**Kick-off: electric screw cylinder, 80 mm frame**

Builders of small presses and clamping fixtures want to replace air and oil cylinders with something they can program. We will offer an electric screw linear actuator with a sliding rod. Expect 400 a year, built to order, at a middle price: cost matters, but so does service life.

**Performance**
- 10 kN rated thrust, 150 mm stroke, at least 75 mm/s.
- The structure stands 15 kN in push and pull, the highest force the drive will be set to allow.
- 10 million pressings, each at 10 kN over the last 20 mm.
- Repeats within 0.02 mm.
- The rod carries a 3 kg tool without outside guidance, and turns it no more than 0.5 degrees either way. Heavier tools have their own guides.
- If the drive trips at full speed, the actuator survives reaching its end of travel.

**Fit**
- Cylinder body in the 80 mm frame class.
- Whole unit, rod in: at most 900 mm long, 150 mm wide and 190 mm high, its own sockets included but not the cables' plugs; 22 kg at most.
- The machine offers a flat face with a 65 mm pilot bore, 4 mm deep and open ahead for the rod, and four M8 fixings on 98 x 64 mm.
- Tools have an M32 x 1.5 internal thread, up to 30 mm deep.
- Customers must be able to add position switches from outside.

**Surroundings**
- Factory air with dust and splashes, IP54.
- 1 kW motor power, 220 V. The drive stands in the customer's cabinet.
- Regreasing must not require dismantling.

**Our shop**
We are a machining shop with a small assembly bench. We cut no gears. The budget covers one modest tool, not a set of moulds.

# The design

**Getting 10 kN out of one kilowatt**

Thrust and speed come first. At 10 kN and 75 mm/s the rod delivers 750 W, so a 1 kW motor leaves little for losses. A trapezoidal screw at around 40% efficiency is out. A roller screw would work, but costs more than a middle-priced product needs. I take a ground ball screw.

Ten million pressings of 20 mm are 200 km under full load. On a 10 mm lead that is 20 million turns, which needs a dynamic rating of 10 x 20^(1/3) = 27 kN. A 25 x 10 screw with a 29 kN nut gives (29/10)³ million turns x 10 mm, or about 240 km.

A 4 Nm, 2,500 rpm servo motor coupled directly to this screw would give only about 2.3 kN. With a 5:1 planetary gearbox and 80% overall efficiency, thrust is 2π x 4 x 5 x 0.8 / 0.010 = 10 kN. Speed is 2,500 / 60 / 5 x 10 = 83 mm/s. The motor's 12 Nm peak would make 30 kN, so the drive must hold its current to 6 A, which is 15 kN.

The gearbox is rated 50 Nm. It sees 20 Nm in normal pressing and 30 Nm at the limit. The jaw coupling is rated 60 Nm. We cut no gears, so motor, gearbox with adapter plate, coupling and screw set are all bought complete.

**In line or folded**

A belt with the motor beside the barrel would shorten the unit. But this motor is 130 mm square, and beside an 80 mm barrel it makes 210 mm, over the 190 allowed. A slimmer motor might fit, but the belt would still pull sideways on the screw and need its own housing. The 900 mm length limit lets me put everything on one axis, so I do.

**Keeping thrust away from the gearbox**

The gearbox's bearings are not meant for 10 kN along the shaft. Two 7304 B angular-contact bearings, back to back in their own block, take thrust both ways. One bearing carries each direction: at 10 kN its equivalent load is 0.57 x 10 = 5.7 kN, and (19/5.7)³ million turns x 10 mm gives 370 km.

A push runs from rod to piston, nut, screw, bearings and block, then through four M8 screws into the barrel, and through four more into the flange. At 15 kN each M8 carries 3.75 kN, or 102 MPa. In a pull, the bearings press on a steel gland held by six M4 screws, 2.5 kN or 285 MPa each. These are the most heavily stressed screws in the thrust path, and their tightening matters.

**A hollow rod that cannot turn**

The rod has to swallow the screw. Its outside is ground to 49.92 mm and its bore is 36 mm, so the wall is 7 mm. The weakest section is the thread relief at its tail, 42.6 over 36 mm: 15,000 / 407 mm² = 37 MPa. C45 tube, hard chromed, does this easily. A 42CrMo4 rod end closes the front and carries the M32 x 1.5 thread. Its collar is 49.8 mm across, so bush and wiper pass over it at assembly.

The nut tries to turn the rod with up to 30 Nm. An external guide rod would break the 80 mm frame, so two acetal keys on the piston slide in keyways inside the barrel. Key and keyway are 12.08 and 12.3 mm wide, which leaves about 0.2 degrees either way. At rated torque each key sees about 5 MPa.

A lined bush in the guide sleeve and two wear rings on the piston carry the side load. With the rod fully out, 30 N at its tip puts about 110 N on the bush, which is negligible over 50 x 30 mm.

**One section that does four jobs**

The barrel needs a bore, two keyways, switch slots and screw ports along its whole length. Milled from solid, that is a lot of cutting on every unit. This is where the one tool goes: an extrusion die for 6063, about 128 m of profile a year. The bore leaves the die at 64.5 mm and is honed to 65. A magnet ring on the piston can trip switches in the outside slots.

Apart from a laser-cut end plate, the other metal pieces are turned or milled from stock, with fits that must agree cut in one set-up where possible. The block's bearing seat and gland recess are bored together, as are both seats of the coupling housing. The piston's bore centres both ball nut and rod, so they share an axis. Block, housing, piston and sleeve are 6061. The front flange is C45, because it bends between two rows of screws.

**The ends of the stroke**

There are 5 mm spare at each end, then a polyurethane bumper 12 mm thick. I estimate 33 J in the rotor at full speed. The front bumper should absorb that at 28 kN, the rear one at 24 kN, and either should hold the drive's 15 kN within 3 mm. All this needs testing. The bumpers are not sized for both at once, a full-speed hit with the drive still pushing, so I set the controller's limits at the ends of the 150 mm stroke. Braking with the 6 Nm that the drive allows, the motor loses its 33 J in 5.5 radians, which is about 2 mm at the rod and within the 5 mm spare. Until the controller has found home, it moves the rod only slowly and at low torque.

**Grease, air and cables**

With the rod retracted, the nut's grease nipple stands over a plugged port in the barrel's underside, and a needle nozzle reaches it. A breather beside it lets the barrel's air in and out. A small hole in the piston and four in the screw's tip bush let the hollow rod breathe. Power and encoder cables plug into two sockets on the motor; none moves with the rod.

**Putting it together**

1. Bolt the piston to the nut, then press the rear bumper over the screw heads.
2. Slide the filled bearing block onto the screw and tighten its locknut, holding the screw by a hex socket in its tip. Fit the tip bush.
3. Join rod end and rod, and screw them into the piston.
4. Slide the barrel over and bolt the block to it. Grease the nut through the port, then close it.
5. Fit guide sleeve, flange and the rod end's locknut.
6. Clamp one coupling hub on the screw and bolt on the housing. Clamp the other on the gearbox shaft and bolt on the gearbox.
7. Add adapter and motor, and tighten the motor's clamp through a side hole, which is then plugged.

Wiper, bush and front bumper come out from the front, with the drive train left alone.

**Check against the brief**

- Stroke 150 mm, speed 83 mm/s against 75: met by calculation. Thrust 10 kN: not shown, as it needs all of the assumed 80% efficiency. It must be measured against current, which also sets the 15 kN limit; a shortfall needs more than the motor's rated 4 Nm.
- 15 kN both ways: the rod and screws worked out above hold it, as C45 yields above 300 MPa and class 8.8 screws at 640; the whole load path is to be tested.
- 10 million pressings: met by calculation for ball nut (12 million) and thrust bearings. The gearbox's life and the fatigue of the other loaded pieces are to be tested. So are keys, bushes, wear rings and wiper, which slide up to 3,000 km in that time.
- Repeatability 0.02 mm: to be tested. The gearbox's 15 arcmin is 0.007 mm at the rod. The keys' play adds 0.010 mm on reversal when new, and 0.028 mm if they wear to the 0.5 degrees allowed, so positions must always be approached from the same side.
- 3 kg tool: met, at 0.07 MPa on a bush made for tens. Rotation: met when new at the drawn sizes, about 0.2 of 0.5 degrees; key wear will add to it. Wear and the keyway's tolerance may take 0.19 mm a side, which the die drawing must respect.
- Drive trip at full speed: to be tested. The load path must first be worked out for the bumper's 28 kN.
- Frame: met, barrel and bearing block are 80 mm square. The coupling housing is 86, and gearbox and motor are larger.
- Size: met, 806 x 130 x 166 mm without the cables' plugs, against 900 x 150 x 190.
- Mass: estimated at 18 to 20 kg, against 22; to be weighed.
- Machine face: met, with a 65 x 3 mm pilot and four 9 mm holes on 98 x 64.
- Tool thread: met, 33.5 mm stands ahead of the locknut for 30 mm of thread.
- Switches and regreasing from outside: met, by barrel slots and grease port.
- 220 V, 1 kW: met.
- IP54: to be tested, with both plugs on.
- Middle price: not costed; to be done before release.

One hazard stays open. There is no brake, which keeps the motor short, but a ball screw runs backward under load. Without power the actuator can't be relied on to hold a load, so a vertical tool needs its own support. A tool that sinks can crush a hand. Builders must be asked whether tools will hang; if so, the motor needs a brake, and 94 mm of length is left for it.

design.py (build123d, millimetres) builds the pieces and their assembly, and ends with product, the parts list, where each made piece names the folder of its shop programs. Its other words: bodies: what moves as one, the first standing still; joins: how the copies of a body hold; joints: a tree, each at 0 in the pose drawn; stops: copies that meet at the end of a range; couples: gears, screws, belts and cables; cables: drawn only; order: each copy with the way it comes from, and how far; show: about six seconds of the product at work; stands: false if it is held, hung or bolted down; mounted: what a wall, door or bench holds; planet: wheels on a carrier; carries: the load of its use; yearly: how many are made in a year; spec: the ratings, loads, sizes and flows of such a product; drives: what moves each axis; tools: tool points with their payload; unit: two parts of one bought reducer or screw. Part 1 of 3:

FILE: design.py
"""Electric screw cylinder: 80 mm frame, 150 mm stroke, 10 kN, with an in-line 5:1 planetary gearbox and a 1 kW servo motor.

Each piece has its axis along z, pointing toward the motor, and z = 0 at its front. In the product that axis is x.
"""
import math

from build123d import *


# ---- Ratings
STROKE = 150
SPARE = 5  # travel beyond the stroke at each end
LEAD = 10
MOTOR_NM, MOTOR_RPM = 4, 2500
EFFICIENCY = 0.8
THRUST_LIMIT = 15000  # N, the drive's torque limit
# The ball nut (Ca 29 kN) sets the life: 240 km under the full 10 kN, or 12 million pressings of 20 mm. The thrust bearings (C 19 kN each) last 370 km.

# ---- Fits and edges
SLIP = 0.03  # off a spigot's diameter
PRESS = 0.01  # on a bearing's journal (k5)
TIGHT = 0.02  # off a seat that grips a bought ring, pin or key (N7, P9)
EDGE = 0.5  # lead-in chamfer
SMALL_EDGE = 0.3
STAND_OFF = 0.3  # between faces that must not meet, so that their neighbours are clamped
FINE = 1.5  # pitch of the rod's threads
RELIEF, RELIEF_DEPTH = 4, 1.2  # behind these threads
PITCH = {3: 0.5, 4: 0.7, 5: 0.8, 6: 1, 8: 1.25, 10: 1.5, 12: 1.75}
TAP_DRILL = {3: 2.5, 4: 3.3, 5: 4.2, 6: 5, 8: 6.8, 10: 8.5, 12: 10.2}
CLEARANCE = {3: 3.4, 4: 4.5, 5: 5.5, 6: 6.6, 8: 9}
COUNTERBORE = {4: 8, 5: 9.5, 8: 14}
CAP_HEAD = {3: (5.5, 2.5), 4: (7, 3), 5: (8.5, 4), 6: (10, 5), 8: (13, 6)}  # ISO 4762: diameter, key
DRILL_PAST = 4  # pitches of plain hole under a blind thread

# ---- Front flange
FLANGE_W, FLANGE_H, FLANGE_T, FLANGE_CORNER = 115, 80, 20, 2.5
PILOT_D, PILOT_H = 65, 3
MOUNT_X, MOUNT_Y = 98, 64
TIE_SQUARE, TIE = 64, 8  # the M8 screws at the barrel's corners
TIE_SINK, TIE_THREAD = 8.5, 22
WIPER_LIP_D, WIPER_D, WIPER_W, WIPER_AT = 54, 58, 5, -1  # groove of a DH 50 wiper

# ---- Barrel
BARREL_W, BARREL_L, BARREL_R = 80, 320, 7
BORE, DIE_BORE = 65, 64.5  # honed, and as extruded; it also centres the guide sleeve and the gland
SLOT_PITCH, SLOT_W, SLOT_LIP = 37, 5.5, 2  # switch slots, above and below
SLOT_ROOM, SLOT_DEPTH = 7, 6
GROOVE_PITCH, GROOVE_W, GROOVE_DEPTH = 42, 9, 4  # on the sides
KEYWAY_W, KEYWAY_R = 12.3, 36
DIE_R = 0.3  # corners of the extrusion
PORT, BREATHER_AT = 8, 305  # two M8 ports in the underside; through the second a needle nozzle reaches the retracted nut's grease nipple
GREASE_PITCH, GREASE_PLUG_L, GREASE_HEAD_D, GREASE_HEAD_H = 1, 8, 12, 3  # DIN 908 M8 x 1: its collar stops it short of the bore
GREASE_KEY, GREASE_KEY_DEPTH, GREASE_RING_BORE, GREASE_RING_T = 4, 3.5, 8.2, 1  # its socket, and its DIN 7603 A ring
PLATE_T = 1.5

# ---- Rod, rod end and locknut
ROD_D, ROD_OUT = 50, 31
ROD_PLAY, CHROME = 0.04, 0.02  # f7 over the chrome
ROD_GROUND_D = ROD_D - ROD_PLAY - 2 * CHROME
ROD_BORE, ROD_BORE_AT, ROD_L = 36, 60, 234  # honed H8 wherever the tip bush runs
ROD_TAIL_D, ROD_THREAD_L, ROD_TAIL_L = 45, 19, 27  # M45 x 1.5, then a pilot that shares the ball nut's seat in the piston
ROD_SPANNER_AT, ROD_SPANNER_DEPTH = ROD_L - 6, 4  # two holes for a pin spanner, where the rod never reaches its bush
STUD_D, STUD_L, COLLAR_L, STUD_TIP = 32, 50, 11, 1.8  # M32 x 1.5
COLLAR_D = ROD_D - 0.2  # bush and wiper pass over it
PLUG_D, PLUG_L, PLUG_THREAD = 40, 25, 27  # M40 x 1.5
SPANNER_HOLE, SPANNER_DEPTH = 6, 5  # under the collar
NUT_D, NUT_L, NUT_FACE_D, NUT_FACE_L, NUT_GAP = 47, 12, 43, 1, 4.5
NUT_SLOT_W, NUT_SLOT_DEPTH, NUT_TURN = 5, 2, 23
NUT_SET, NUT_SET_L, NUT_SET_ANGLES = 5, 5, (45, 165, 285)
PAD_D, PAD_L = 3, 1  # the set screws' brass tips spare the stud's thread
NUT_SET_AT = (NUT_L + NUT_FACE_L) / 2

# ---- Guide sleeve and bumpers
GUIDE_NOSE_D, GUIDE_COLLAR_D, GUIDE_COLLAR_L, GUIDE_SPIGOT_L, GUIDE_L = 62, 70, 4, 9, 35
GUIDE_COLLAR_PLAY = 0.2  # the flange bears on the barrel and shuts it; its recess only traps the collar
BUSH_D, BUSH_L = 55, 30  # wrapped bush, ISO 3547
# Polyurethane, 95 Shore A: either bumper holds the drive's 15 kN within 3 mm, and takes the rotor's 33 J with 28 kN at most. The front one fills its room at 3.3 mm; behind, metal would meet at 6.
BUMPER_T, BUMPER_SINK, BUMPER_TIGHT = 12, 3, 0.3
FRONT_BUMPER_D, FRONT_BUMPER_BORE = 62, 52
REAR_BUMPER_L, REAR_BUMPER_R, REAR_BUMPER_BORE = 56, 22, 31  # it lies on the ball nut's flange and grips the six screw heads

# ---- Piston
PISTON_D, PISTON_L, PISTON_THREAD = 64, 103, 17
WEAR_D, WEAR_BORE, WEAR_W, WEAR_GAP, WEAR_AT = 64.85, 61.7, 10, 2, (5, 68)
MAGNET_BORE, MAGNET_W, MAGNET_AT = 57, 5, 17.5
PISTON_VENT_D = 3  # lets the hollow rod breathe past the ball nut
KEY_L, KEY_W, KEY_H, KEY_AT, KEY_FLOOR, KEY_TIGHT = 36, 12, 8, 46, 27.3, 0.08
SIDE_PLAY = 0.2  # of a ring in its groove

# ---- Ball screw 25 x 10, with a DIN 69051 nut
SCREW_D, BALL_D, BALL_CIRCLE = 25, 4.8, 26.2
BALL_NUT_D, BALL_NUT_L, BALL_NUT_FLANGE_D, BALL_NUT_FLANGE_L, BALL_NUT_FLATS = 40, 85, 62, 12, 48
BALL_NUT_CIRCLE, BALL_NUT_SCREW, BALL_NUT_THREAD = 51, 6, 15
GREASE_ANGLE = -90
BALL_NUT_TURN, BALL_NUT_PATTERN = GREASE_ANGLE + 22.5, (-45, 0, 45, 135, 180, 225)
BALL_NUT_ANGLES = [BALL_NUT_TURN + angle for angle in BALL_NUT_PATTERN]
NIPPLE, NIPPLE_L, NIPPLE_AF, NIPPLE_HEAD = 6, 6.5, 7, 3  # funnel nipple, DIN 3405 A M6
NIPPLE_SEAT_R, NIPPLE_SEAT_W, NIPPLE_THREAD, OIL_HOLE = 28.5, 12, 8, 4
TIP_D, TIP_L, TIP_SOCKET, TIP_SOCKET_L = 15, 16, 8, 10  # a hex key in the tip holds the screw while its locknut is tightened
TIP_BUSH_D, TIP_BUSH_L, VENT_D, VENT_CIRCLE, VENTS = ROD_BORE - 0.4, 12, 3, 29, 4
JOURNAL_D, JOURNAL_PITCH, DRIVE_D = 20, 1, 17
SPACER_D, SPACER_L = 30, 8
SCREW_NUT_D, SCREW_NUT_L = 32, 10

# ---- Bearings (bore, outside, width) and DIN 471 / 472 circlips (seat, groove, thickness, groove width)
THRUST_BEARING = (20, 52, 15)
OUTPUT_BEARING = (25, 42, 9)
INPUT_BEARING = (30, 47, 9)
OUTPUT_SEAL, INPUT_SEAL = (24, 47, 5), (30, 47, 7)
LIP_GRIP, SEAL_TIGHT = 1.5, 0.3  # DIN 3760 shaft seals, as free: the lip is under its shaft's diameter, the rubber case over its seat's
TIP_CLIP, CARRIER_CLIP, HUB_CLIP = (15, 14.3, 1, 1.1), (25, 23.9, 1.2, 1.3), (30, 28.6, 1.5, 1.6)
OUTPUT_CLIP, INPUT_CLIP = (42, 44.5, 1.75, 1.85), (47, 49.5, 1.75, 1.85)

# ---- Bearing block and gland
BLOCK_L, BLOCK_R = 52.5, 5
BLOCK_SHOULDER_D, BLOCK_PILOT_D, BLOCK_PILOT_L = 45, 60, 3
HUB_RECESS_D = 57  # the coupling's first hub turns inside the pilot
GLAND_D, GLAND_SPIGOT_L = 72, 5
GLAND_RECESS_L, GLAND_NOSE_L, GLAND_BORE, GLAND_GAP = 10, 2, 31, 0.5  # the gap lets the gland's screws clamp the outer rings
GLAND_CIRCLE, GLAND_SCREW, GLAND_SCREWS, GLAND_SINK, GLAND_THREAD = 61, 4, 6, 4.5, 13

# ---- Coupling and its housing
HOUSING_W, HOUSING_L, HOUSING_R, HOUSING_EDGE = 86, 60, 5, 2
HOUSING_ROOM, HOUSING_WALL = 79.5, 8
HOUSING_CIRCLE, HOUSING_SCREW, HOUSING_SCREWS, HOUSING_THREAD = 70, 5, 6, 14
# Short jaw coupling, size 24, 60 Nm: three times the 20 Nm of rated thrust, and twice the 30 Nm of the drive's limit
COUPLING_D, HUB_L, JAW_GAP, JAWS, JAW_ANGLE, JAW_BORE = 55, 18, 18, 4, 25, 34
SPIDER_L, SPIDER_BORE = 14, 27
HUB_SCREW, HUB_SCREW_R, HUB_SCREW_SEAT = 6, 20, 7
DRIVE_KEY, OUTPUT_KEY = (5, 14, 3), (6, 28, 3.5)  # DIN 6885: width, length, depth in the shaft

# ---- Gearbox, 90 frame, bought complete
GEARBOX_W, GEARBOX_FLANGE_L, GEARBOX_CORNER_D = 88, 9.5, 115
GEARBOX_NECK_D, GEARBOX_NECK_L, GEARBOX_STEP_L, GEARBOX_D, GEARBOX_L = 87, 45, 2, 90, 61
GEARBOX_CIRCLE, GEARBOX_SCREW = 100, 6
GEARBOX_PILOT_D, GEARBOX_PILOT_L = 80, 4
OUTPUT_D, OUTPUT_L, OUTPUT_REACH = 20, 35, 40  # keyed shaft, and its tip from the flange
MODULE, SUN_TEETH, PLANET_TEETH, PLANETS, BACKLASH = 0.8, 18, 27, 3, 0.04
RING_TEETH = SUN_TEETH + 2 * PLANET_TEETH
RATIO = 1 + RING_TEETH / SUN_TEETH
PLANET_R = MODULE * (SUN_TEETH + PLANET_TEETH) / 2
RING_D, RING_PLAY, RING_L, RING_AT, RING_TIP_D = 80, 0.06, 14, 32, 56.3
RING_CIRCLE, RING_SCREW, RING_THREAD, DOWEL_D, DOWEL_L = 70, 5, 14, 4, 16
CARRIER_ROOM, CARRIER_D, CARRIER_L, CARRIER_COLLAR_D, CARRIER_COLLAR_L = 54, 50, 7.5, 28, 1.15
CARRIER_RING_BORE, CARRIER_RING_T, POST_R, POST_ANGLE = 20, 3, 14, 30  # the ring seats on three posts, which set the planets' float
PIN_D, PIN_L, NEEDLE_D, NEEDLE_L = 8, 24, 12, 10  # HK 0810 on ISO 8734 pins
PLANET_L, SHIM_D, SHIM_T, PLANET_FLOAT = 12, 14, 0.5, 0.1
SUN_L, SUN_SHANK_D, SUN_TIGHT, CROSS_PIN_D, CROSS_PIN_L, CROSS_PIN_AT = 13, 12, 0.03, 4, 16, 4.5
SUN_GAP = 1  # to the carrier, and to the motor's shaft
INPUT_NOSE_D, INPUT_FLANGE_D, INPUT_FLANGE_L, INPUT_RELIEF_D, INPUT_SEAT_L = 18, 35, 2.5, 29.4, 48
INPUT_SLITS, INPUT_SLIT_L, SLIT_W = 3, 24, 1.5
CLAMP_D, CLAMP_BORE, CLAMP_L, CLAMP_SCREW, CLAMP_SCREW_R, CLAMP_SCREW_SEAT = 54, 27, 15, 6, 21, 7
CLAMP_PIN_D, CLAMP_PIN_L = 3, 14  # it keeps the collar on the hub's shoulder, slit over slit

# ---- The gearbox's input housing, and its motor adapter
INPUT_HOUSING_L, ADAPTER_L, ADAPTER_CORNER_D, ADAPTER_EDGE = 14.5, 36, 165, 1
ADAPTER_STEP_D, ADAPTER_STEP_L = 92, 2.5
INPUT_SHOULDER_D, INPUT_SHOULDER_L, INPUT_SINK = 42, 3, 5.5
ADAPTER_PILOT_D, ADAPTER_PILOT_L, ADAPTER_ROOM, ADAPTER_FLOOR, ADAPTER_THREAD = 60, 3, 100, 7.5, 15
INPUT_BEARING_AT, ACCESS, ACCESS_AT = 10, 12, 20  # the plugged hole for the clamp's key is on the far side

# ---- Servo motor, 130 frame
MOTOR_W, MOTOR_BODY_D, MOTOR_EDGE = 130, 124, 1
MOTOR_PILOT_D, MOTOR_PILOT_L, MOTOR_CIRCLE, MOTOR_SCREW, MOTOR_THREAD = 110, 5, 145, 8, 20
MOTOR_SHAFT_D, MOTOR_SHAFT_L = 22, 57  # plain, h6, in the gearbox's F7 bore
MOTOR_FLANGE_L, MOTOR_CORNER_R, FRAME_AT, REAR_AT, COVER_AT, MOTOR_L = 12, 21, 17.5, 76.5, 108.5, 146
RIB_IN, RIB_OUT, RIB_GROOVES, RIB_GROOVE_W, RIB_GROOVE_DEPTH = 27.5, 39.5, (31, 36), 2.6, 2
SHIELD_SCREW, SHIELD_SCREW_AT, NOTCH_L = 5, (-33.5, 60), 8.5
REAR_PLATE_L, SHORT_LUG_L, LONG_LUG_L, LUG_W = 5.5, 10, 28, 10
BOSS_W, BOSS_X, BOSS_TOP = 33, 21, 78
COVER_D, COVER_WALL, PAD_W, PAD_TOP, PAD_AT = 82, 3, 26, 41.5, 133
LABEL_W, LABEL_L, LABEL_AT, LABEL_R = 46, 31, 35, 1.5
POWER_SOCKET = (32, 27, 28.5, 24, 23)  # shell size 18: flange, screw square, shell, its bore, height
SIGNAL_SOCKET = (26, 20, 22, 19, 19.5)
SOCKET_FLANGE_T, SOCKET_SCREW, POWER_PIN_SQUARE, POWER_PIN_D, SIGNAL_PIN_D, PIN_TAIL = 3, 3, 6.7, 2.4, 1, 3
COVER_CIRCLE, COVER_SCREW, COVER_SINK = 66, 4, 4.5
STATOR_D, STATOR_BORE, STATOR_AT, STATOR_L, STATOR_TEETH, COIL_OUT = 114, 70, 30, 34, 12, 9
ROTOR_D, ROTOR_POLES, MAGNET_T = 68.6, 8, 3
MOTOR_FRONT_BEARING, MOTOR_REAR_BEARING = (25, 52, 15), (20, 47, 14)
MOTOR_FRONT_BEARING_AT, MOTOR_REAR_BEARING_AT = 2, 90
ENCODER_D, ENCODER_L, ENCODER_SHAFT_D, BOARD_T = 48, 18, 9, 1.6

# ---- Stations along the product's x, from the flange's front face
AXIS_HEIGHT = MOTOR_W / 2
X_ROD = -ROD_OUT
X_TIP = X_ROD - COLLAR_L - STUD_L
X_LOCKNUT = X_ROD - COLLAR_L - NUT_GAP - NUT_L
X_GUIDE = WIPER_AT + WIPER_W
X_FRONT_BUMPER = X_GUIDE + GUIDE_L - BUMPER_SINK
X_PISTON = X_ROD + ROD_L
X_BALL_NUT = X_PISTON + PISTON_L + BALL_NUT_FLANGE_L - BALL_NUT_L
X_REAR_BUMPER = X_BALL_NUT + BALL_NUT_L
X_NIPPLE = X_REAR_BUMPER - BALL_NUT_FLANGE_L / 2
X_SCREW = X_BALL_NUT - STROKE - SPARE - 7 - TIP_L
X_PLATE = FLANGE_T + BARREL_L
X_GLAND = X_PLATE - GLAND_SPIGOT_L
X_BLOCK = X_PLATE + PLATE_T
X_THRUST = X_BLOCK + GLAND_RECESS_L + GLAND_NOSE_L
X_SCREW_NUT = X_THRUST + 2 * THRUST_BEARING[2]
X_HOUSING = X_BLOCK + BLOCK_L
X_GEARBOX = X_HOUSING + HOUSING_L
X_CARRIER = X_GEARBOX - OUTPUT_REACH
X_COUPLING = X_CARRIER + OUTPUT_L - 2 * HUB_L - JAW_GAP
X_OUTPUT_SEAL = X_GEARBOX - GEARBOX_PILOT_L
X_OUTPUT_BEARING = X_GEARBOX + 4
X_OUTPUT_CLIP = X_OUTPUT_BEARING + OUTPUT_BEARING[2]
X_CARRIER_BEARING = X_OUTPUT_CLIP + OUTPUT_CLIP[3]
X_CARRIER_DISC = X_CARRIER_BEARING + OUTPUT_BEARING[2] + CARRIER_COLLAR_L
X_GEARS = X_CARRIER_DISC + CARRIER_L + SHIM_T
X_CARRIER_RING = X_GEARS + PLANET_L + 2 * PLANET_FLOAT + SHIM_T
X_SUN = X_CARRIER_DISC + CARRIER_L + SUN_GAP
X_INPUT_HUB = X_SUN + SUN_L
X_RING = X_GEARBOX + RING_AT
X_INPUT_HOUSING = X_RING + RING_L
X_INPUT_BEARING = X_INPUT_HOUSING + INPUT_BEARING_AT
X_INPUT_SEAL = X_INPUT_BEARING + INPUT_BEARING[2] + INPUT_SHOULDER_L
X_ADAPTER = X_GEARBOX + GEARBOX_L + INPUT_HOUSING_L
X_CLAMP = X_ADAPTER + ACCESS_AT - CLAMP_L / 2
X_MOTOR = X_ADAPTER + ADAPTER_STEP_L + ADAPTER_L


# ---- Sketch helpers
def lands(start, *steps, inside=False):
    """The (diameter, z) outline of a stepped shaft or bore. A step is (diameter, its end, chamfer at its start, chamfer at its end)."""
    way, points = (2 if inside else -2), []
    for d, end, first, last in ((*step, 0, 0)[:4] for step in steps):
        points += [(d + way * first, start), (d, start + first)] if first else [(d, start)]
        points += [(d, end - last), (d + way * last, end)] if last else [(d, end)]
        start = end
    return [p for k, p in enumerate(points) if k == 0 or math.dist(p, points[k - 1]) > 1e-6]


def half_section(outside, inside=None):
    """The sketch to revolve, between an outside and an inside outline."""
    inside = inside or [(0, outside[0][1]), (0, outside[-1][1])]
    with BuildSketch(Plane.XZ) as section:
        with BuildLine():
            Polyline([(d / 2, z) for d, z in outside + inside[::-1]], close=True)
        make_face()
    return section.sketch


def ring_section(outside, bore, length, edge=0.0):
    return half_section(lands(0, (outside, length, edge, edge)), lands(0, (bore, length, edge, edge), inside=True))


def polar(radius, angle):
    return (radius * math.cos(math.radians(angle)), radius * math.sin(math.radians(angle)))


def bolt_circle(diameter, angles=(45, 135, 225, 315)):
    return [polar(diameter / 2, angle) for angle in angles]


def corners(width, height):
    return [(width / 2, height / 2), (-width / 2, height / 2), (-width / 2, -height / 2), (width / 2, -height / 2)]


def radial(angle, radius, z):
    """A plane that looks outward at that angle and radius, with its x along the piece's axis."""
    return Plane((*polar(radius, angle), z), x_dir=(0, 0, 1), z_dir=(*polar(1, angle), 0))


def tapped_section(d, thread):
    """A blind tapped hole from z = 0 downward: countersink, thread, tap drill and its point."""
    drill, depth = TAP_DRILL[d], thread + DRILL_PAST * PITCH[d]
    return half_section([(d + 2 * SMALL_EDGE, 0), (d, -SMALL_EDGE), (d, -thread), (drill, -thread), (drill, -depth), (0, -depth - 0.3 * drill)], [(0, 0)])


def tapped_hole(d, thread):
    with BuildPart() as hole:
        revolve(tapped_section(d, thread), Axis.Z)
    return hole.part


def flanks(teeth, inner_d, outer_d, thinner):
    """Both 20 degree involute flanks of each tooth, root to tip and tip to root; the first tooth lies on +x."""
    pitch_r = MODULE * teeth / 2
    base_r = pitch_r * math.cos(math.radians(20))
    roll = lambda r: math.degrees(math.tan(a := math.acos(min(base_r / r, 1))) - a)
    half = lambda r: 90 / teeth - math.degrees(thinner / 2 / pitch_r) + roll(pitch_r) - roll(r)
    radii = [(inner_d + (outer_d - inner_d) * k / 4) / 2 for k in range(5)]
    return [([polar(r, 360 * k / teeth - half(r)) for r in radii], [polar(r, 360 * k / teeth + half(r)) for r in radii[::-1]]) for k in range(teeth)]


def gear_sketch(teeth, inner_d, outer_d, thinner):
    sides = flanks(teeth, inner_d, outer_d, thinner)
    with BuildSketch() as gear:
        with BuildLine():
            for (up, down), (following, _) in zip(sides, sides[1:] + sides[:1]):
                Spline(up)
                RadiusArc(up[-1], down[0], -outer_d / 2)
                Spline(down)
                RadiusArc(down[-1], following[0], -inner_d / 2)
        make_face()
    return gear.sketch


def tip_d(teeth):
    return MODULE * (teeth + 2)


def root_d(teeth):
    return MODULE * (teeth - 2.5)


def sector(inner_r, outer_r, middle, width):
    with BuildSketch() as piece:
        with BuildLine():
            inner = CenterArc((0, 0), inner_r, middle - width / 2, width)
            outer = CenterArc((0, 0), outer_r, middle - width / 2, width)
            Line(inner @ 0, outer @ 0)
            Line(inner @ 1, outer @ 1)
        make_face()
    return piece.sketch


def keyway(key, shaft_d, z):
    """The sketch of a key's pocket on its floor, on the shaft's -y side."""
    width, length, depth = key
    with BuildSketch(radial(-90, shaft_d / 2 - depth, z)) as pocket:
        SlotOverall(length, width - TIGHT)
    return pocket.sketch


# ---- Rod
ROD_END_OUTSIDE = lands(0, (STUD_D, STUD_L - RELIEF, STUD_TIP), (STUD_D - 2 * RELIEF_DEPTH, STUD_L), (COLLAR_D, STUD_L + COLLAR_L, EDGE, EDGE),
                        (PLUG_D - 2 * RELIEF_DEPTH, STUD_L + COLLAR_L + RELIEF), (PLUG_D, STUD_L + COLLAR_L + PLUG_L, 0, FINE))


def make_rod_end():
    with BuildPart() as part:
        revolve(half_section(ROD_END_OUTSIDE), Axis.Z)
        with Locations(radial(-90, COLLAR_D / 2, STUD_L + COLLAR_L / 2)):
            Hole(SPANNER_HOLE / 2, SPANNER_DEPTH)
    return part.part


LOCKNUT_OUTSIDE = lands(0, (NUT_FACE_D, NUT_FACE_L), (NUT_D, NUT_L, EDGE, EDGE))
LOCKNUT_INSIDE = lands(0, (STUD_D, NUT_L, SMALL_EDGE, SMALL_EDGE), inside=True)


def make_locknut():
    with BuildPart() as part:
        revolve(half_section(LOCKNUT_OUTSIDE, LOCKNUT_INSIDE), Axis.Z)
        with BuildSketch():
            with PolarLocations(NUT_D / 2, 4):
                Rectangle(2 * NUT_SLOT_DEPTH, NUT_SLOT_W)
        extrude(amount=NUT_L, mode=Mode.SUBTRACT)
        with Locations([radial(angle, NUT_D / 2, NUT_SET_AT) for angle in NUT_SET_ANGLES]):
            Hole(NUT_SET / 2, NUT_D / 4)
    return part.part


ROD_PILOT_D, ROD_SPANNER_ANGLES = BALL_NUT_D - SLIP, (90, 270)
ROD_OUTSIDE = lands(0, (ROD_GROUND_D, ROD_L, EDGE, SMALL_EDGE), (ROD_TAIL_D - 2 * RELIEF_DEPTH, ROD_L + RELIEF), (ROD_TAIL_D, ROD_L + ROD_THREAD_L, 0, RELIEF_DEPTH),
                    (ROD_PILOT_D, ROD_L + ROD_TAIL_L, 0, EDGE))
ROD_INSIDE = lands(0, (PLUG_D, PLUG_THREAD, EDGE), (PLUG_D + 0.5, PLUG_THREAD + RELIEF), (PLUG_D - FINE, ROD_BORE_AT), (ROD_BORE, ROD_L + ROD_TAIL_L, 0, 0.8), inside=True)


def make_rod():
    with BuildPart() as part:
        revolve(half_section(ROD_OUTSIDE, ROD_INSIDE), Axis.Z)
        with Locations([radial(angle, ROD_GROUND_D / 2, ROD_SPANNER_AT) for angle in ROD_SPANNER_ANGLES]):
            Hole(SPANNER_HOLE / 2, ROD_SPANNER_DEPTH)
    return part.part


PISTON_GROOVES = [(WEAR_BORE, WEAR_AT[0], WEAR_W + SIDE_PLAY), (MAGNET_BORE, MAGNET_AT, MAGNET_W + SIDE_PLAY), (WEAR_BORE, WEAR_AT[1], WEAR_W + SIDE_PLAY)]
PISTON_OUTSIDE = lands(0, (PISTON_D, PISTON_L, 1, EDGE))
PISTON_INSIDE = lands(0, (ROD_TAIL_D, PISTON_THREAD, EDGE), (ROD_TAIL_D + 0.5, PISTON_THREAD + RELIEF), (BALL_NUT_D, PISTON_L, EDGE, EDGE), inside=True)
PISTON_VENT_AT = ROD_TAIL_L + PISTON_VENT_D / 2


def make_piston():
    with BuildPart() as part:
        revolve(half_section(PISTON_OUTSIDE, PISTON_INSIDE), Axis.Z)
        for floor, start, width in PISTON_GROOVES:
            revolve(half_section(lands(start, (PISTON_D + 1, start + width)), lands(start, (floor, start + width))), Axis.Z, mode=Mode.SUBTRACT)
        with BuildSketch(radial(0, KEY_FLOOR, KEY_AT), radial(180, KEY_FLOOR, KEY_AT)):
            SlotOverall(KEY_L, KEY_W)
        extrude(amount=KEY_H, mode=Mode.SUBTRACT)
        with Locations(Plane.XY.offset(PISTON_L)):
            with Locations(bolt_circle(BALL_NUT_CIRCLE, BALL_NUT_ANGLES)):
                add(tapped_hole(BALL_NUT_SCREW, BALL_NUT_THREAD), mode=Mode.SUBTRACT)
        with Locations(radial(90, PISTON_D / 2, PISTON_VENT_AT)):
            Hole(PISTON_VENT_D / 2, PISTON_D / 4)
    return part.part


WEAR_OUTSIDE = lands(0, (WEAR_D, WEAR_W, EDGE, EDGE))
WEAR_INSIDE = lands(0, (WEAR_BORE, WEAR_W))


def make_wear_ring():
    with BuildPart() as part:
        revolve(half_section(WEAR_OUTSIDE, WEAR_INSIDE), Axis.Z)
        with Locations((0, WEAR_D / 2, WEAR_W / 2)):
            Box(WEAR_GAP, WEAR_D / 2, WEAR_W, mode=Mode.SUBTRACT)
    return part.part


def make_guide_key():
    with BuildPart() as part:
        with BuildSketch():
            SlotOverall(KEY_L, KEY_W + KEY_TIGHT)
        extrude(amount=KEY_H)
        chamfer(part.edges().group_by(Axis.Z)[0] + part.edges().group_by(Axis.Z)[-1], EDGE)
    return part.part


TIP_BUSH_OUTSIDE = lands(0, (TIP_BUSH_D, TIP_BUSH_L, 1, 1))
TIP_BUSH_INSIDE = lands(0, (TIP_D, TIP_BUSH_L, SMALL_EDGE, SMALL_EDGE), inside=True)
VENT_HOLES = bolt_circle(VENT_CIRCLE, [360 * k / VENTS for k in range(VENTS)])


def make_tip_bush():
    with BuildPart() as part:
        revolve(half_section(TIP_BUSH_OUTSIDE, TIP_BUSH_INSIDE), Axis.Z)
        with Locations(VENT_HOLES):
            Hole(VENT_D / 2)
    return part.part


# ---- Cylinder body
TIE_HOLES = corners(TIE_SQUARE, TIE_SQUARE)
MOUNT_HOLES = corners(MOUNT_X, MOUNT_Y)
GUIDE_SEAT_AT, GREASE_AT = X_GUIDE - STAND_OFF, X_NIPPLE - FLANGE_T
GUIDE_RECESS_L = GUIDE_COLLAR_L + GUIDE_COLLAR_PLAY
FLANGE_INSIDE = lands(-PILOT_H, (WIPER_LIP_D, WIPER_AT, SMALL_EDGE), (WIPER_D, GUIDE_SEAT_AT), (GUIDE_NOSE_D, FLANGE_T - GUIDE_RECESS_L, 0, EDGE),
                      (GUIDE_COLLAR_D + 0.5, FLANGE_T, 0, EDGE), inside=True)


def make_front_flange():
    with BuildPart() as part:
        with BuildSketch() as outline:
            Rectangle(FLANGE_W, FLANGE_H)
            chamfer(outline.vertices(), FLANGE_CORNER)
        extrude(amount=FLANGE_T)
        chamfer(part.edges().group_by(Axis.Z)[0] + part.edges().group_by(Axis.Z)[-1], SMALL_EDGE)
        revolve(half_section(lands(-PILOT_H, (PILOT_D, 0, EDGE))), Axis.Z)
        revolve(half_section(FLANGE_INSIDE), Axis.Z, mode=Mode.SUBTRACT)
        with Locations(Plane.YX):
            with Locations([(y, x) for x, y in TIE_HOLES]):
                CounterBoreHole(CLEARANCE[TIE] / 2, COUNTERBORE[TIE] / 2, TIE_SINK)
            with Locations([(y, x) for x, y in MOUNT_HOLES]):
                CounterSinkHole(CLEARANCE[8] / 2, CLEARANCE[8] / 2 + EDGE, counter_sink_angle=90)
    return part.part


GUIDE_COLLAR_AT = FLANGE_T - GUIDE_COLLAR_L - X_GUIDE
GUIDE_OUTSIDE = lands(0, (GUIDE_NOSE_D - SLIP, GUIDE_COLLAR_AT, EDGE), (GUIDE_COLLAR_D, FLANGE_T - X_GUIDE, EDGE, SMALL_EDGE),
                      (BORE - SLIP, FLANGE_T - X_GUIDE + GUIDE_SPIGOT_L, 0, EDGE), (BORE - 0.5, GUIDE_L, 0, SMALL_EDGE))
GUIDE_INSIDE = lands(0, (BUSH_D - TIGHT, BUSH_L, EDGE), (ROD_D + 1, GUIDE_L - BUMPER_SINK), (FRONT_BUMPER_D, GUIDE_L), inside=True)


def make_guide_sleeve():
    with BuildPart() as part:
        revolve(half_section(GUIDE_OUTSIDE, GUIDE_INSIDE), Axis.Z)
    return part.part


def barrel_sketch():
    """The extrusion, with stock for honing, and its screw ports at the tap's core size."""
    with BuildSketch() as section:
        RectangleRounded(BARREL_W, BARREL_W, BARREL_R)
        with Locations(corners(SLOT_PITCH, BARREL_W)):
            Rectangle(SLOT_W, 2 * SLOT_DEPTH, mode=Mode.SUBTRACT)
        with Locations(corners(SLOT_PITCH, BARREL_W - SLOT_LIP - SLOT_DEPTH)):
            Rectangle(SLOT_ROOM, SLOT_DEPTH - SLOT_LIP, mode=Mode.SUBTRACT)
        with Locations(corners(BARREL_W, GROOVE_PITCH)):
            Rectangle(2 * GROOVE_DEPTH, GROOVE_W, mode=Mode.SUBTRACT)
        Circle(DIE_BORE / 2, mode=Mode.SUBTRACT)
        Rectangle(2 * KEYWAY_R, KEYWAY_W, mode=Mode.SUBTRACT)
        fillet([corner for corner in section.vertices() if min(abs(corner.X), abs(corner.Y)) < BARREL_W / 2 - BARREL_R - 1], DIE_R)
        with Locations(TIE_HOLES):
            Circle(TAP_DRILL[TIE] / 2, mode=Mode.SUBTRACT)
    return section.sketch


def make_barrel():
    with BuildPart() as part:
        extrude(barrel_sketch(), BARREL_L)
        with Locations(Plane.YX, Plane.XY.offset(BARREL_L)):
            CounterSinkHole(BORE / 2, BORE / 2 + EDGE, BARREL_L / 2, 90)
            with Locations(TIE_HOLES):
                CounterSinkHole(TIE / 2, TIE / 2 + SMALL_EDGE, TIE_THREAD, 90)
        with Locations([radial(GREASE_ANGLE, BARREL_W / 2, z) for z in (BREATHER_AT, GREASE_AT)]):
            Hole(PORT / 2, BARREL_W / 4)
    return part.part


PLATE_BORE = BORE + 0.6


def make_end_plate():
    with BuildPart() as part:
        with BuildSketch():
            RectangleRounded(BARREL_W, BARREL_W, BLOCK_R)
            Circle(PLATE_BORE / 2, mode=Mode.SUBTRACT)
            with Locations(TIE_HOLES):
                Circle(CLEARANCE[TIE] / 2, mode=Mode.SUBTRACT)
        extrude(amount=PLATE_T)
    return part.part


FRONT_BUMPER_OUTSIDE = lands(0, (FRONT_BUMPER_D + BUMPER_TIGHT, BUMPER_T, EDGE))
FRONT_BUMPER_INSIDE = lands(0, (FRONT_BUMPER_BORE, BUMPER_T))


def make_front_bumper():
    with BuildPart() as part:
        revolve(half_section(FRONT_BUMPER_OUTSIDE, FRONT_BUMPER_INSIDE), Axis.Z)
    return part.part


HEAD_HOLES, HEAD_HOLE = bolt_circle(BALL_NUT_CIRCLE, BALL_NUT_PATTERN), CAP_HEAD[BALL_NUT_SCREW][0] - BUMPER_TIGHT


def make_rear_bumper():
    with BuildPart() as part:
        with BuildSketch():
            RectangleRounded(REAR_BUMPER_L, BALL_NUT_FLATS, REAR_BUMPER_R)
            Circle(REAR_BUMPER_BORE / 2, mode=Mode.SUBTRACT)
            with Locations(HEAD_HOLES):
                Circle(HEAD_HOLE / 2, mode=Mode.SUBTRACT)
        extrude(amount=BUMPER_T)
    return part.part


GLAND_L, GLAND_FLANGE_AT = X_THRUST - X_GLAND, X_BLOCK + STAND_OFF - X_GLAND
GLAND_BACK_AT, GLAND_HEAD_AT = GLAND_L - GLAND_NOSE_L - GLAND_GAP, GLAND_FLANGE_AT + GLAND_SINK
GLAND_HOLES = bolt_circle(GLAND_CIRCLE, [360 * k / GLAND_SCREWS for k in range(GLAND_SCREWS)])
GLAND_OUTSIDE = lands(0, (BORE - SLIP, GLAND_FLANGE_AT, EDGE), (GLAND_D - SLIP, GLAND_BACK_AT, SMALL_EDGE, EDGE), (THRUST_BEARING[1] - 0.3, GLAND_L, 0, SMALL_EDGE))
GLAND_INSIDE = lands(0, (GLAND_BORE, GLAND_L - 2, SMALL_EDGE), (BLOCK_SHOULDER_D, GLAND_L, 0, SMALL_EDGE), inside=True)


def make_bearing_gland():
    with BuildPart() as part:
        revolve(half_section(GLAND_OUTSIDE, GLAND_INSIDE), Axis.Z)
        with Locations(Plane.YX):
            with Locations([(y, x) for x, y in GLAND_HOLES]):
                CounterBoreHole(CLEARANCE[GLAND_SCREW] / 2, COUNTERBORE[GLAND_SCREW] / 2, GLAND_HEAD_AT)
    return part.part


SPACER_OUTSIDE = lands(0, (SPACER_D, SPACER_L, SMALL_EDGE, SMALL_EDGE))
SPACER_INSIDE = lands(0, (JOURNAL_D + 0.1, SPACER_L, SMALL_EDGE, SMALL_EDGE), inside=True)


def make_spacer():
    with BuildPart() as part:
        revolve(half_section(SPACER_OUTSIDE, SPACER_INSIDE), Axis.Z)
    return part.part


BLOCK_SEAT_L = X_THRUST - X_BLOCK + 2 * THRUST_BEARING[2]
BLOCK_INSIDE = lands(0, (GLAND_D, GLAND_RECESS_L, EDGE), (THRUST_BEARING[1], BLOCK_SEAT_L, EDGE), (BLOCK_SHOULDER_D, BLOCK_L, 0, EDGE),
                     (HUB_RECESS_D, BLOCK_L + BLOCK_PILOT_L), inside=True)
HOUSING_HOLES = bolt_circle(HOUSING_CIRCLE, [360 * k / HOUSING_SCREWS for k in range(HOUSING_SCREWS)])


def make_bearing_block():
    with BuildPart() as part:
        with BuildSketch():
            RectangleRounded(BARREL_W, BARREL_W, BLOCK_R)
        extrude(amount=BLOCK_L)
        chamfer(part.edges().group_by(Axis.Z)[0] + part.edges().group_by(Axis.Z)[-1], SMALL_EDGE)
        revolve(half_section(lands(BLOCK_L, (BLOCK_PILOT_D - SLIP, BLOCK_L + BLOCK_PILOT_L, 0, EDGE))), Axis.Z)
        revolve(half_section(BLOCK_INSIDE), Axis.Z, mode=Mode.SUBTRACT)
        with Locations(Plane.YX.offset(-GLAND_RECESS_L)):
            with Locations([(y, x) for x, y in GLAND_HOLES]):
                add(tapped_hole(GLAND_SCREW, GLAND_THREAD), mode=Mode.SUBTRACT)
        with Locations(Plane.XY.offset(BLOCK_L)):
            with Locations(TIE_HOLES):
                CounterBoreHole(CLEARANCE[TIE] / 2, COUNTERBORE[TIE] / 2, TIE_SINK)
            with Locations(HOUSING_HOLES):
                add(tapped_hole(HOUSING_SCREW, HOUSING_THREAD), mode=Mode.SUBTRACT)
    return part.part


HOUSING_SEAT_L = GEARBOX_PILOT_L + 0.5
HOUSING_INSIDE = lands(0, (BLOCK_PILOT_D, HOUSING_WALL, EDGE), (HOUSING_ROOM, HOUSING_L - HOUSING_SEAT_L), (GEARBOX_PILOT_D, HOUSING_L, 0, EDGE), inside=True)
GEARBOX_HOLES = bolt_circle(GEARBOX_CIRCLE)


def make_coupling_housing():
    with BuildPart() as part:
        with BuildSketch():
            RectangleRounded(HOUSING_W, HOUSING_W, HOUSING_R)
        extrude(amount=HOUSING_L)
        fillet(part.edges().group_by(Axis.Z)[0], HOUSING_EDGE)
        chamfer(part.edges().group_by(Axis.Z)[-1], EDGE)
        revolve(half_section(HOUSING_INSIDE), Axis.Z, mode=Mode.SUBTRACT)
        with Locations(HOUSING_HOLES):
            Hole(CLEARANCE[HOUSING_SCREW] / 2)
        with Locations(Plane.XY.offset(HOUSING_L)):
            with Locations(GEARBOX_HOLES):
                add(tapped_hole(GEARBOX_SCREW, HOUSING_THREAD), mode=Mode.SUBTRACT)
    return part.part


# ---- Bought: the gearbox. Its bearings' inner rings are pressed on; their outer rings slide into H7 seats
OUTPUT_CLIP_AT = X_OUTPUT_CLIP - X_GEARBOX
GEARBOX_OUTSIDE = (lands(-GEARBOX_PILOT_L, (GEARBOX_PILOT_D - SLIP, 0, EDGE), (GEARBOX_CORNER_D, GEARBOX_FLANGE_L, SMALL_EDGE, SMALL_EDGE), (GEARBOX_NECK_D, GEARBOX_NECK_L))
                   + lands(GEARBOX_NECK_L + GEARBOX_STEP_L, (GEARBOX_D, GEARBOX_L - STAND_OFF, 0, SMALL_EDGE)))
GEARBOX_INSIDE = lands(-GEARBOX_PILOT_L, (OUTPUT_SEAL[1], OUTPUT_SEAL[2] - GEARBOX_PILOT_L, EDGE), (OUTPUT_BEARING[1], OUTPUT_CLIP_AT, EDGE), (OUTPUT_CLIP[1], OUTPUT_CLIP_AT + OUTPUT_CLIP[3]),
                       (OUTPUT_BEARING[1], X_CARRIER_BEARING + OUTPUT_BEARING[2] - X_GEARBOX, 0, EDGE), (CARRIER_ROOM, RING_AT, 0, EDGE), (RING_D, GEARBOX_L - STAND_OFF, 0, EDGE), inside=True)
RING_HOLES = bolt_circle(RING_CIRCLE)
DOWEL_AT, DOWEL_DEPTH = polar(RING_CIRCLE / 2, 90), DOWEL_L / 2 + 1


def make_gearbox_housing():
    with BuildPart() as part:
        revolve(half_section(GEARBOX_OUTSIDE, GEARBOX_INSIDE), Axis.Z)
        with BuildSketch():
            Circle(GEARBOX_CORNER_D)
            Rectangle(GEARBOX_W, GEARBOX_W, mode=Mode.SUBTRACT)
        extrude(amount=GEARBOX_FLANGE_L, mode=Mode.SUBTRACT)
        with Locations(GEARBOX_HOLES):
            Hole(CLEARANCE[GEARBOX_SCREW] / 2, GEARBOX_FLANGE_L)
        with Locations(Plane.XY.offset(RING_AT)):
            with Locations(RING_HOLES):
                add(tapped_hole(RING_SCREW, RING_THREAD), mode=Mode.SUBTRACT)
            with Locations(DOWEL_AT):
                Hole((DOWEL_D - TIGHT) / 2, DOWEL_DEPTH)
    return part.part


RING_OUTSIDE = lands(0, (RING_D - RING_PLAY, RING_L, EDGE, EDGE))
RING_SPACES = (RING_TEETH, RING_TIP_D, MODULE * (RING_TEETH + 2.5), -BACKLASH)
RING_DOWEL_HOLE = DOWEL_D + 0.03


def make_ring_gear():
    with BuildPart() as part:
        revolve(half_section(RING_OUTSIDE), Axis.Z)
        extrude(gear_sketch(*RING_SPACES), RING_L, dir=(0, 0, 1), mode=Mode.SUBTRACT)
        with Locations(RING_HOLES):
            Hole(CLEARANCE[RING_SCREW] / 2)
        with Locations(DOWEL_AT):
            Hole(RING_DOWEL_HOLE / 2)
    return part.part


CARRIER_DISC_AT, CARRIER_CLIP_AT = X_CARRIER_DISC - X_CARRIER, X_OUTPUT_BEARING - X_CARRIER - CARRIER_CLIP[3]
# The seal's hard, plunge-ground track is smaller than the bearings' seats, so their rings pass clear of it.
CARRIER_OUTSIDE = lands(0, (OUTPUT_D, OUTPUT_L, EDGE), (OUTPUT_SEAL[0], X_OUTPUT_SEAL + OUTPUT_SEAL[2] - X_CARRIER, EDGE), (OUTPUT_BEARING[0] + PRESS, CARRIER_CLIP_AT, SMALL_EDGE),
                        (CARRIER_CLIP[1], CARRIER_CLIP_AT + CARRIER_CLIP[3]), (OUTPUT_BEARING[0] + PRESS, CARRIER_DISC_AT - CARRIER_COLLAR_L), (CARRIER_COLLAR_D, CARRIER_DISC_AT),
                        (CARRIER_D, CARRIER_DISC_AT + CARRIER_L, EDGE, EDGE))
PLANET_ANGLES = [360 * k / PLANETS for k in range(PLANETS)]
PIN_HOLES, PIN_HOLE = bolt_circle(2 * PLANET_R, PLANET_ANGLES), PIN_D - TIGHT


def make_carrier():
    with BuildPart() as part:
        revolve(half_section(CARRIER_OUTSIDE), Axis.Z)
        extrude(keyway(OUTPUT_KEY, OUTPUT_D, OUTPUT_L / 2), OUTPUT_KEY[0], mode=Mode.SUBTRACT)
        with BuildSketch(Plane.XY.offset(CARRIER_DISC_AT + CARRIER_L)):
            for angle in PLANET_ANGLES:
                add(sector(POST_R, CARRIER_D / 2 - 1, angle + 180 / PLANETS, POST_ANGLE))
        extrude(amount=X_CARRIER_RING - X_CARRIER_DISC - CARRIER_L, dir=(0, 0, 1))
        with Locations(Plane.XY.offset(CARRIER_DISC_AT + CARRIER_L)):
            with Locations(PIN_HOLES):
                CounterSinkHole(PIN_HOLE / 2, PIN_D / 2 + SMALL_EDGE, CARRIER_L, 90)
    return part.part


def make_carrier_ring():
    with BuildPart() as part:
        with BuildSketch():
            Circle(CARRIER_D / 2)
            Circle(CARRIER_RING_BORE / 2, mode=Mode.SUBTRACT)
        extrude(amount=CARRIER_RING_T)
        with Locations(Plane.YX):
            with Locations([(y, x) for x, y in PIN_HOLES]):
                CounterSinkHole(PIN_HOLE / 2, PIN_D / 2 + SMALL_EDGE, counter_sink_angle=90)
    return part.part


PLANET_OUTSIDE = lands(0, (tip_d(PLANET_TEETH), PLANET_L, SMALL_EDGE, SMALL_EDGE))
PLANET_INSIDE = lands(0, (NEEDLE_D - TIGHT, PLANET_L, SMALL_EDGE, SMALL_EDGE), inside=True)


def make_planet():
    with BuildPart() as part:
        revolve(half_section(PLANET_OUTSIDE, PLANET_INSIDE), Axis.Z)
        extrude(gear_sketch(PLANET_TEETH, root_d(PLANET_TEETH), tip_d(PLANET_TEETH) + 0.2, BACKLASH), PLANET_L, dir=(0, 0, 1), mode=Mode.INTERSECT)
    return part.part


SUN_END = X_MOTOR - MOTOR_SHAFT_L - SUN_GAP - X_SUN
SUN_OUTSIDE = lands(0, (tip_d(SUN_TEETH), SUN_L, SMALL_EDGE), (SUN_SHANK_D + SUN_TIGHT, SUN_END, 0, EDGE))


def make_sun():
    with BuildPart() as part:
        revolve(half_section(SUN_OUTSIDE), Axis.Z)
        extrude(gear_sketch(SUN_TEETH, root_d(SUN_TEETH), tip_d(SUN_TEETH) + 0.2, BACKLASH), SUN_END, dir=(0, 0, 1), mode=Mode.INTERSECT)
        with Locations(radial(0, 0, SUN_L + CROSS_PIN_AT)):  # drilled through hub and sun together, after pressing
            Hole(CROSS_PIN_D / 2)
    return part.part


INPUT_SEAT_AT, INPUT_FLOOR = X_INPUT_BEARING - X_INPUT_HUB, SUN_END - SUN_L
INPUT_END, HUB_CLIP_AT, CLAMP_AT = INPUT_SEAT_AT + INPUT_SEAT_L, INPUT_SEAT_AT + INPUT_BEARING[2], X_CLAMP - X_INPUT_HUB
INPUT_OUTSIDE = lands(0, (INPUT_NOSE_D, INPUT_SEAT_AT - INPUT_FLANGE_L, EDGE), (INPUT_FLANGE_D, INPUT_SEAT_AT, EDGE), (INPUT_RELIEF_D, INPUT_SEAT_AT + HUB_CLIP[3]),
                      (INPUT_BEARING[0] + PRESS, HUB_CLIP_AT), (HUB_CLIP[1], HUB_CLIP_AT + HUB_CLIP[3]), (INPUT_BEARING[0] + PRESS, CLAMP_AT, 0, SMALL_EDGE), (CLAMP_BORE, INPUT_END, 0, EDGE))
INPUT_INSIDE = lands(0, (SUN_SHANK_D, INPUT_FLOOR, SMALL_EDGE), (MOTOR_SHAFT_D + SLIP, INPUT_END, 0, 1), inside=True)


def make_input_hub():
    with BuildPart() as part:
        revolve(half_section(INPUT_OUTSIDE, INPUT_INSIDE), Axis.Z)
        with BuildSketch(*[radial(90 + 360 * k / INPUT_SLITS, 0, INPUT_END) for k in range(INPUT_SLITS)]):
            SlotOverall(2 * INPUT_SLIT_L, SLIT_W)
        extrude(amount=INPUT_FLANGE_D, mode=Mode.SUBTRACT)
        with Locations(radial(-90, CLAMP_BORE / 2, CLAMP_AT + CLAMP_L / 2)):
            Hole(CLAMP_PIN_D / 2, CLAMP_BORE / 4)
        with Locations(radial(0, 0, CROSS_PIN_AT)):
            Hole(CROSS_PIN_D / 2)
    return part.part


def make_clamp_collar():
    with BuildPart() as part:
        add(make_clamp(CLAMP_D, CLAMP_BORE, CLAMP_L, CLAMP_SCREW, CLAMP_SCREW_R, CLAMP_SCREW_SEAT))
        with Locations(radial(-90, CLAMP_D / 2, CLAMP_L / 2)):
            Hole(CLAMP_PIN_D / 2, CLAMP_D / 2)
    return part.part

INPUT_FACE_AT, INPUT_SEAL_AT = X_ADAPTER - X_INPUT_HOUSING, X_INPUT_SEAL - X_INPUT_HOUSING
INPUT_HOUSING_OUTSIDE = lands(0, (RING_D - RING_PLAY, INPUT_FACE_AT - INPUT_HOUSING_L, EDGE), (GEARBOX_D, INPUT_FACE_AT, SMALL_EDGE, SMALL_EDGE),
                              (ADAPTER_PILOT_D - SLIP, INPUT_FACE_AT + ADAPTER_PILOT_L, 0, EDGE))
INPUT_HOUSING_INSIDE = lands(0, (CARRIER_ROOM, 5, EDGE), (INPUT_BEARING[1], INPUT_BEARING_AT - INPUT_CLIP[3], EDGE), (INPUT_CLIP[1], INPUT_BEARING_AT),
                             (INPUT_BEARING[1], INPUT_BEARING_AT + INPUT_BEARING[2]), (INPUT_SHOULDER_D, INPUT_SEAL_AT), (INPUT_SEAL[1], INPUT_FACE_AT + ADAPTER_PILOT_L, 0, EDGE), inside=True)
ADAPTER_HOLES = bolt_circle(RING_CIRCLE, (0, 90, 180, 270))


def make_input_housing():
    with BuildPart() as part:
        revolve(half_section(INPUT_HOUSING_OUTSIDE, INPUT_HOUSING_INSIDE), Axis.Z)
        with Locations(Plane.XY.offset(INPUT_FACE_AT)):
            with Locations(RING_HOLES):
                CounterBoreHole(CLEARANCE[RING_SCREW] / 2, COUNTERBORE[RING_SCREW] / 2, INPUT_SINK, INPUT_FACE_AT)
            with Locations(ADAPTER_HOLES):
                add(tapped_hole(RING_SCREW, ADAPTER_THREAD), mode=Mode.SUBTRACT)
    return part.part


ADAPTER_END = X_MOTOR - X_ADAPTER
ADAPTER_OUTSIDE = lands(0, (ADAPTER_STEP_D, ADAPTER_STEP_L, EDGE), (ADAPTER_CORNER_D, ADAPTER_END, EDGE, ADAPTER_EDGE))
ADAPTER_INSIDE = lands(0, (ADAPTER_PILOT_D, ADAPTER_FLOOR, EDGE, EDGE), (ADAPTER_ROOM, ADAPTER_END - MOTOR_PILOT_L - 1), (MOTOR_PILOT_D, ADAPTER_END, 0, EDGE), inside=True)
MOTOR_HOLES = bolt_circle(MOTOR_CIRCLE)
ACCESS_PLANE = Plane((MOTOR_W / 2, CLAMP_SCREW_R, ACCESS_AT), z_dir=(1, 0, 0))


def make_motor_adapter():
    with BuildPart() as part:
        with BuildSketch():
            Rectangle(MOTOR_W, MOTOR_W)
        extrude(amount=ADAPTER_END)
        chamfer(part.edges().group_by(Axis.Z)[-1], ADAPTER_EDGE)
        revolve(half_section(ADAPTER_OUTSIDE, ADAPTER_INSIDE), Axis.Z, mode=Mode.INTERSECT)
        with Locations(ADAPTER_HOLES):
            Hole(CLEARANCE[RING_SCREW] / 2)
        with Locations(Plane.XY.offset(ADAPTER_END)):
            with Locations(MOTOR_HOLES):
                add(tapped_hole(MOTOR_SCREW, MOTOR_THREAD), mode=Mode.SUBTRACT)
        with Locations(ACCESS_PLANE):
            Hole(ACCESS / 2, MOTOR_W / 4)
    return part.part


# ---- Bought: fasteners, bearings, seals
def make_cap_screw(d, length):
    head, key = CAP_HEAD[d]
    with BuildPart() as part:
        revolve(half_section(lands(-length, (d, 0, 0.1 * d), (head, d, 0, 0.1 * d))), Axis.Z)
        with BuildSketch(Plane.XY.offset(d)):
            RegularPolygon(key / 2, 6, major_radius=False)
        extrude(amount=-0.55 * d, mode=Mode.SUBTRACT)
    return part.part


def make_set_screw(d, length):
    with BuildPart() as part:
        revolve(half_section(lands(-length, (d, 0, 0.6))), Axis.Z)
        with BuildSketch():
            RegularPolygon(d / 4, 6, major_radius=False)
        extrude(amount=-0.39 * min(d, length), mode=Mode.SUBTRACT)
    return part.part


def make_locking_screw():
    with BuildPart() as part:
        add(make_set_screw(NUT_SET, NUT_SET_L))
        revolve(half_section(lands(-NUT_SET_L - PAD_L, (PAD_D, -NUT_SET_L))), Axis.Z)
    return part.part


def make_breather():
    with BuildPart() as part:
        add(make_set_screw(PORT, 6))
        with PolarLocations(1.5, 3):
            Hole(0.5)
    return part.part


def make_grease_plug():
    with BuildPart() as part:
        revolve(half_section(lands(-GREASE_PLUG_L, (PORT, 0, EDGE), (GREASE_HEAD_D, GREASE_HEAD_H, 0, SMALL_EDGE))), Axis.Z)
        with BuildSketch(Plane.XY.offset(GREASE_HEAD_H)):
            RegularPolygon(GREASE_KEY / 2, 6, major_radius=False)
        extrude(amount=-GREASE_KEY_DEPTH, mode=Mode.SUBTRACT)
    return part.part


def make_grease_nipple():
    with BuildPart() as part:
        with BuildSketch():
            RegularPolygon(NIPPLE_AF / 2, 6, major_radius=False)
        extrude(amount=NIPPLE_HEAD)
        revolve(half_section(lands(-NIPPLE_L, (NIPPLE, 0, EDGE))), Axis.Z)
        with Locations(Plane.XY.offset(NIPPLE_HEAD)):
            CounterSinkHole(1, NIPPLE / 2, counter_sink_angle=120)
    return part.part


def make_ring(outside, bore, length, edge=0.0):
    with BuildPart() as part:
        revolve(ring_section(outside, bore, length, edge), Axis.Z)
    return part.part


def make_pin(d, length):
    with BuildPart() as part:
        revolve(half_section(lands(0, (d, length, 0.1 * d, 0.1 * d))), Axis.Z)
    return part.part


def make_key(key):
    width, length, _ = key
    with BuildPart() as part:
        with BuildSketch():
            SlotOverall(length, width)
        extrude(amount=width)
    return part.part


def make_circlip(clip):
    seat, groove, thickness, _ = clip
    free = groove + math.copysign(0.2 * seat, seat - groove) if seat > groove else groove - 0.17 * seat
    with BuildPart() as part:
        extrude(sector(min(groove, free) / 2, max(groove, free) / 2, 270, 340), thickness, dir=(0, 0, 1))
        with Locations(bolt_circle((groove + free) / 2, (72, 108))):
            Hole(abs(groove - free) / 8)
    return part.part


def make_inner_ring(bearing):
    bore, outside, width = bearing
    middle, ball = (bore + outside) / 2, 0.27 * (outside - bore)
    with BuildPart() as part:
        revolve(ring_section(middle - 0.6 * ball, bore, width, EDGE), Axis.Z)
        with Locations((0, 0, width / 2)):
            Torus(middle / 2, ball / 2 + 0.02, mode=Mode.SUBTRACT)
    return part.part


def make_outer_ring(bearing):
    """The outer ring with its balls and its two seals."""
    bore, outside, width = bearing
    middle, ball = (bore + outside) / 2, 0.27 * (outside - bore)
    lip, land = middle - 0.6 * ball + 0.08, middle + 0.6 * ball
    inside = lands(0, (land, EDGE), (lip, 2 * EDGE), (land, width - 2 * EDGE), (lip, width - EDGE), (land, width))
    with BuildPart() as part:
        revolve(half_section(lands(0, (outside, width, EDGE, EDGE)), inside), Axis.Z)
        with Locations((0, 0, width / 2)):
            with PolarLocations(middle / 2, int(2 * middle / ball)):
                Sphere(ball / 2)
    return part.part


def make_shaft_seal(seal):
    bore, outside, width = seal
    with BuildPart() as part:
        revolve(half_section(lands(0, (outside + SEAL_TIGHT, width, SMALL_EDGE, EDGE)), [(bore + 1, 0), (bore + 1, 1.5), (bore - LIP_GRIP, width - 2), (bore - LIP_GRIP, width - 1.5), (bore + 1, width)]), Axis.Z)
        revolve(half_section(lands(1.5, (outside - 4, width)), lands(1.5, (bore + 5, width))), Axis.Z, mode=Mode.SUBTRACT)
    return part.part


def make_wiper():
    with BuildPart() as part:
        revolve(half_section([(ROD_D + 1, -1), (WIPER_LIP_D - 0.4, 0), (WIPER_D, 0), (WIPER_D, WIPER_W)], [(ROD_D - ROD_PLAY, -1), (ROD_D - ROD_PLAY, 0), (ROD_D + 1, 2), (ROD_D + 1, WIPER_W)]), Axis.Z)
    return part.part


def make_magnet_ring():
    with BuildPart() as part:
        extrude(sector(MAGNET_BORE / 2, PISTON_D / 2 - 0.2, 270, 358), MAGNET_W, dir=(0, 0, 1))
    return part.part


def make_screw_nut():
    with BuildPart() as part:
        revolve(ring_section(SCREW_NUT_D, JOURNAL_D, SCREW_NUT_L, EDGE), Axis.Z)
        with BuildSketch():
            with PolarLocations(SCREW_NUT_D / 2, 4):
                Rectangle(4, 4)
        extrude(amount=SCREW_NUT_L, mode=Mode.SUBTRACT)
    return part.part


# ---- Bought: ball screw set and coupling
SCREW_SHOULDER_AT = X_THRUST - SPACER_L - X_SCREW
SCREW_THREAD_AT, SCREW_DRIVE_AT = X_SCREW_NUT - X_SCREW - 2, X_COUPLING - X_SCREW
TIP_CLIP_AT = TIP_L - TIP_BUSH_L - 0.1 - TIP_CLIP[3]


def make_ball_screw():
    outside = lands(0, (TIP_D - 0.08, TIP_CLIP_AT, EDGE), (TIP_CLIP[1], TIP_CLIP_AT + TIP_CLIP[3]), (TIP_D - 0.08, TIP_L), (SCREW_D, SCREW_SHOULDER_AT),
                    (JOURNAL_D, SCREW_DRIVE_AT, 0, EDGE), (DRIVE_D, SCREW_DRIVE_AT + HUB_L, 0, EDGE))
    with BuildPart() as track:
        with BuildLine():
            Helix(LEAD, LEAD, BALL_CIRCLE / 2)
        with BuildSketch(Plane.XZ):
            with Locations((BALL_CIRCLE / 2, 0)):
                Circle(BALL_D / 2)
        sweep(is_frenet=True)
    with BuildPart() as part:
        revolve(half_section(outside), Axis.Z, mode=Mode.ADD)
        for turn in range(int((SCREW_SHOULDER_AT - TIP_L) / LEAD)):
            with Locations(Location((0, 0, TIP_L - 3 + turn * LEAD), (0, 0, 30))):
                add(track.part, mode=Mode.SUBTRACT, clean=False)
        extrude(keyway(DRIVE_KEY, DRIVE_D, SCREW_DRIVE_AT + HUB_L / 2), DRIVE_KEY[0], mode=Mode.SUBTRACT, clean=False)
        with BuildSketch():
            RegularPolygon(TIP_SOCKET / 2, 6, major_radius=False)
        extrude(amount=TIP_SOCKET_L, mode=Mode.SUBTRACT, clean=False)
    return part.part


NIPPLE_PLANE = radial(GREASE_ANGLE, NIPPLE_SEAT_R, X_NIPPLE - X_BALL_NUT)
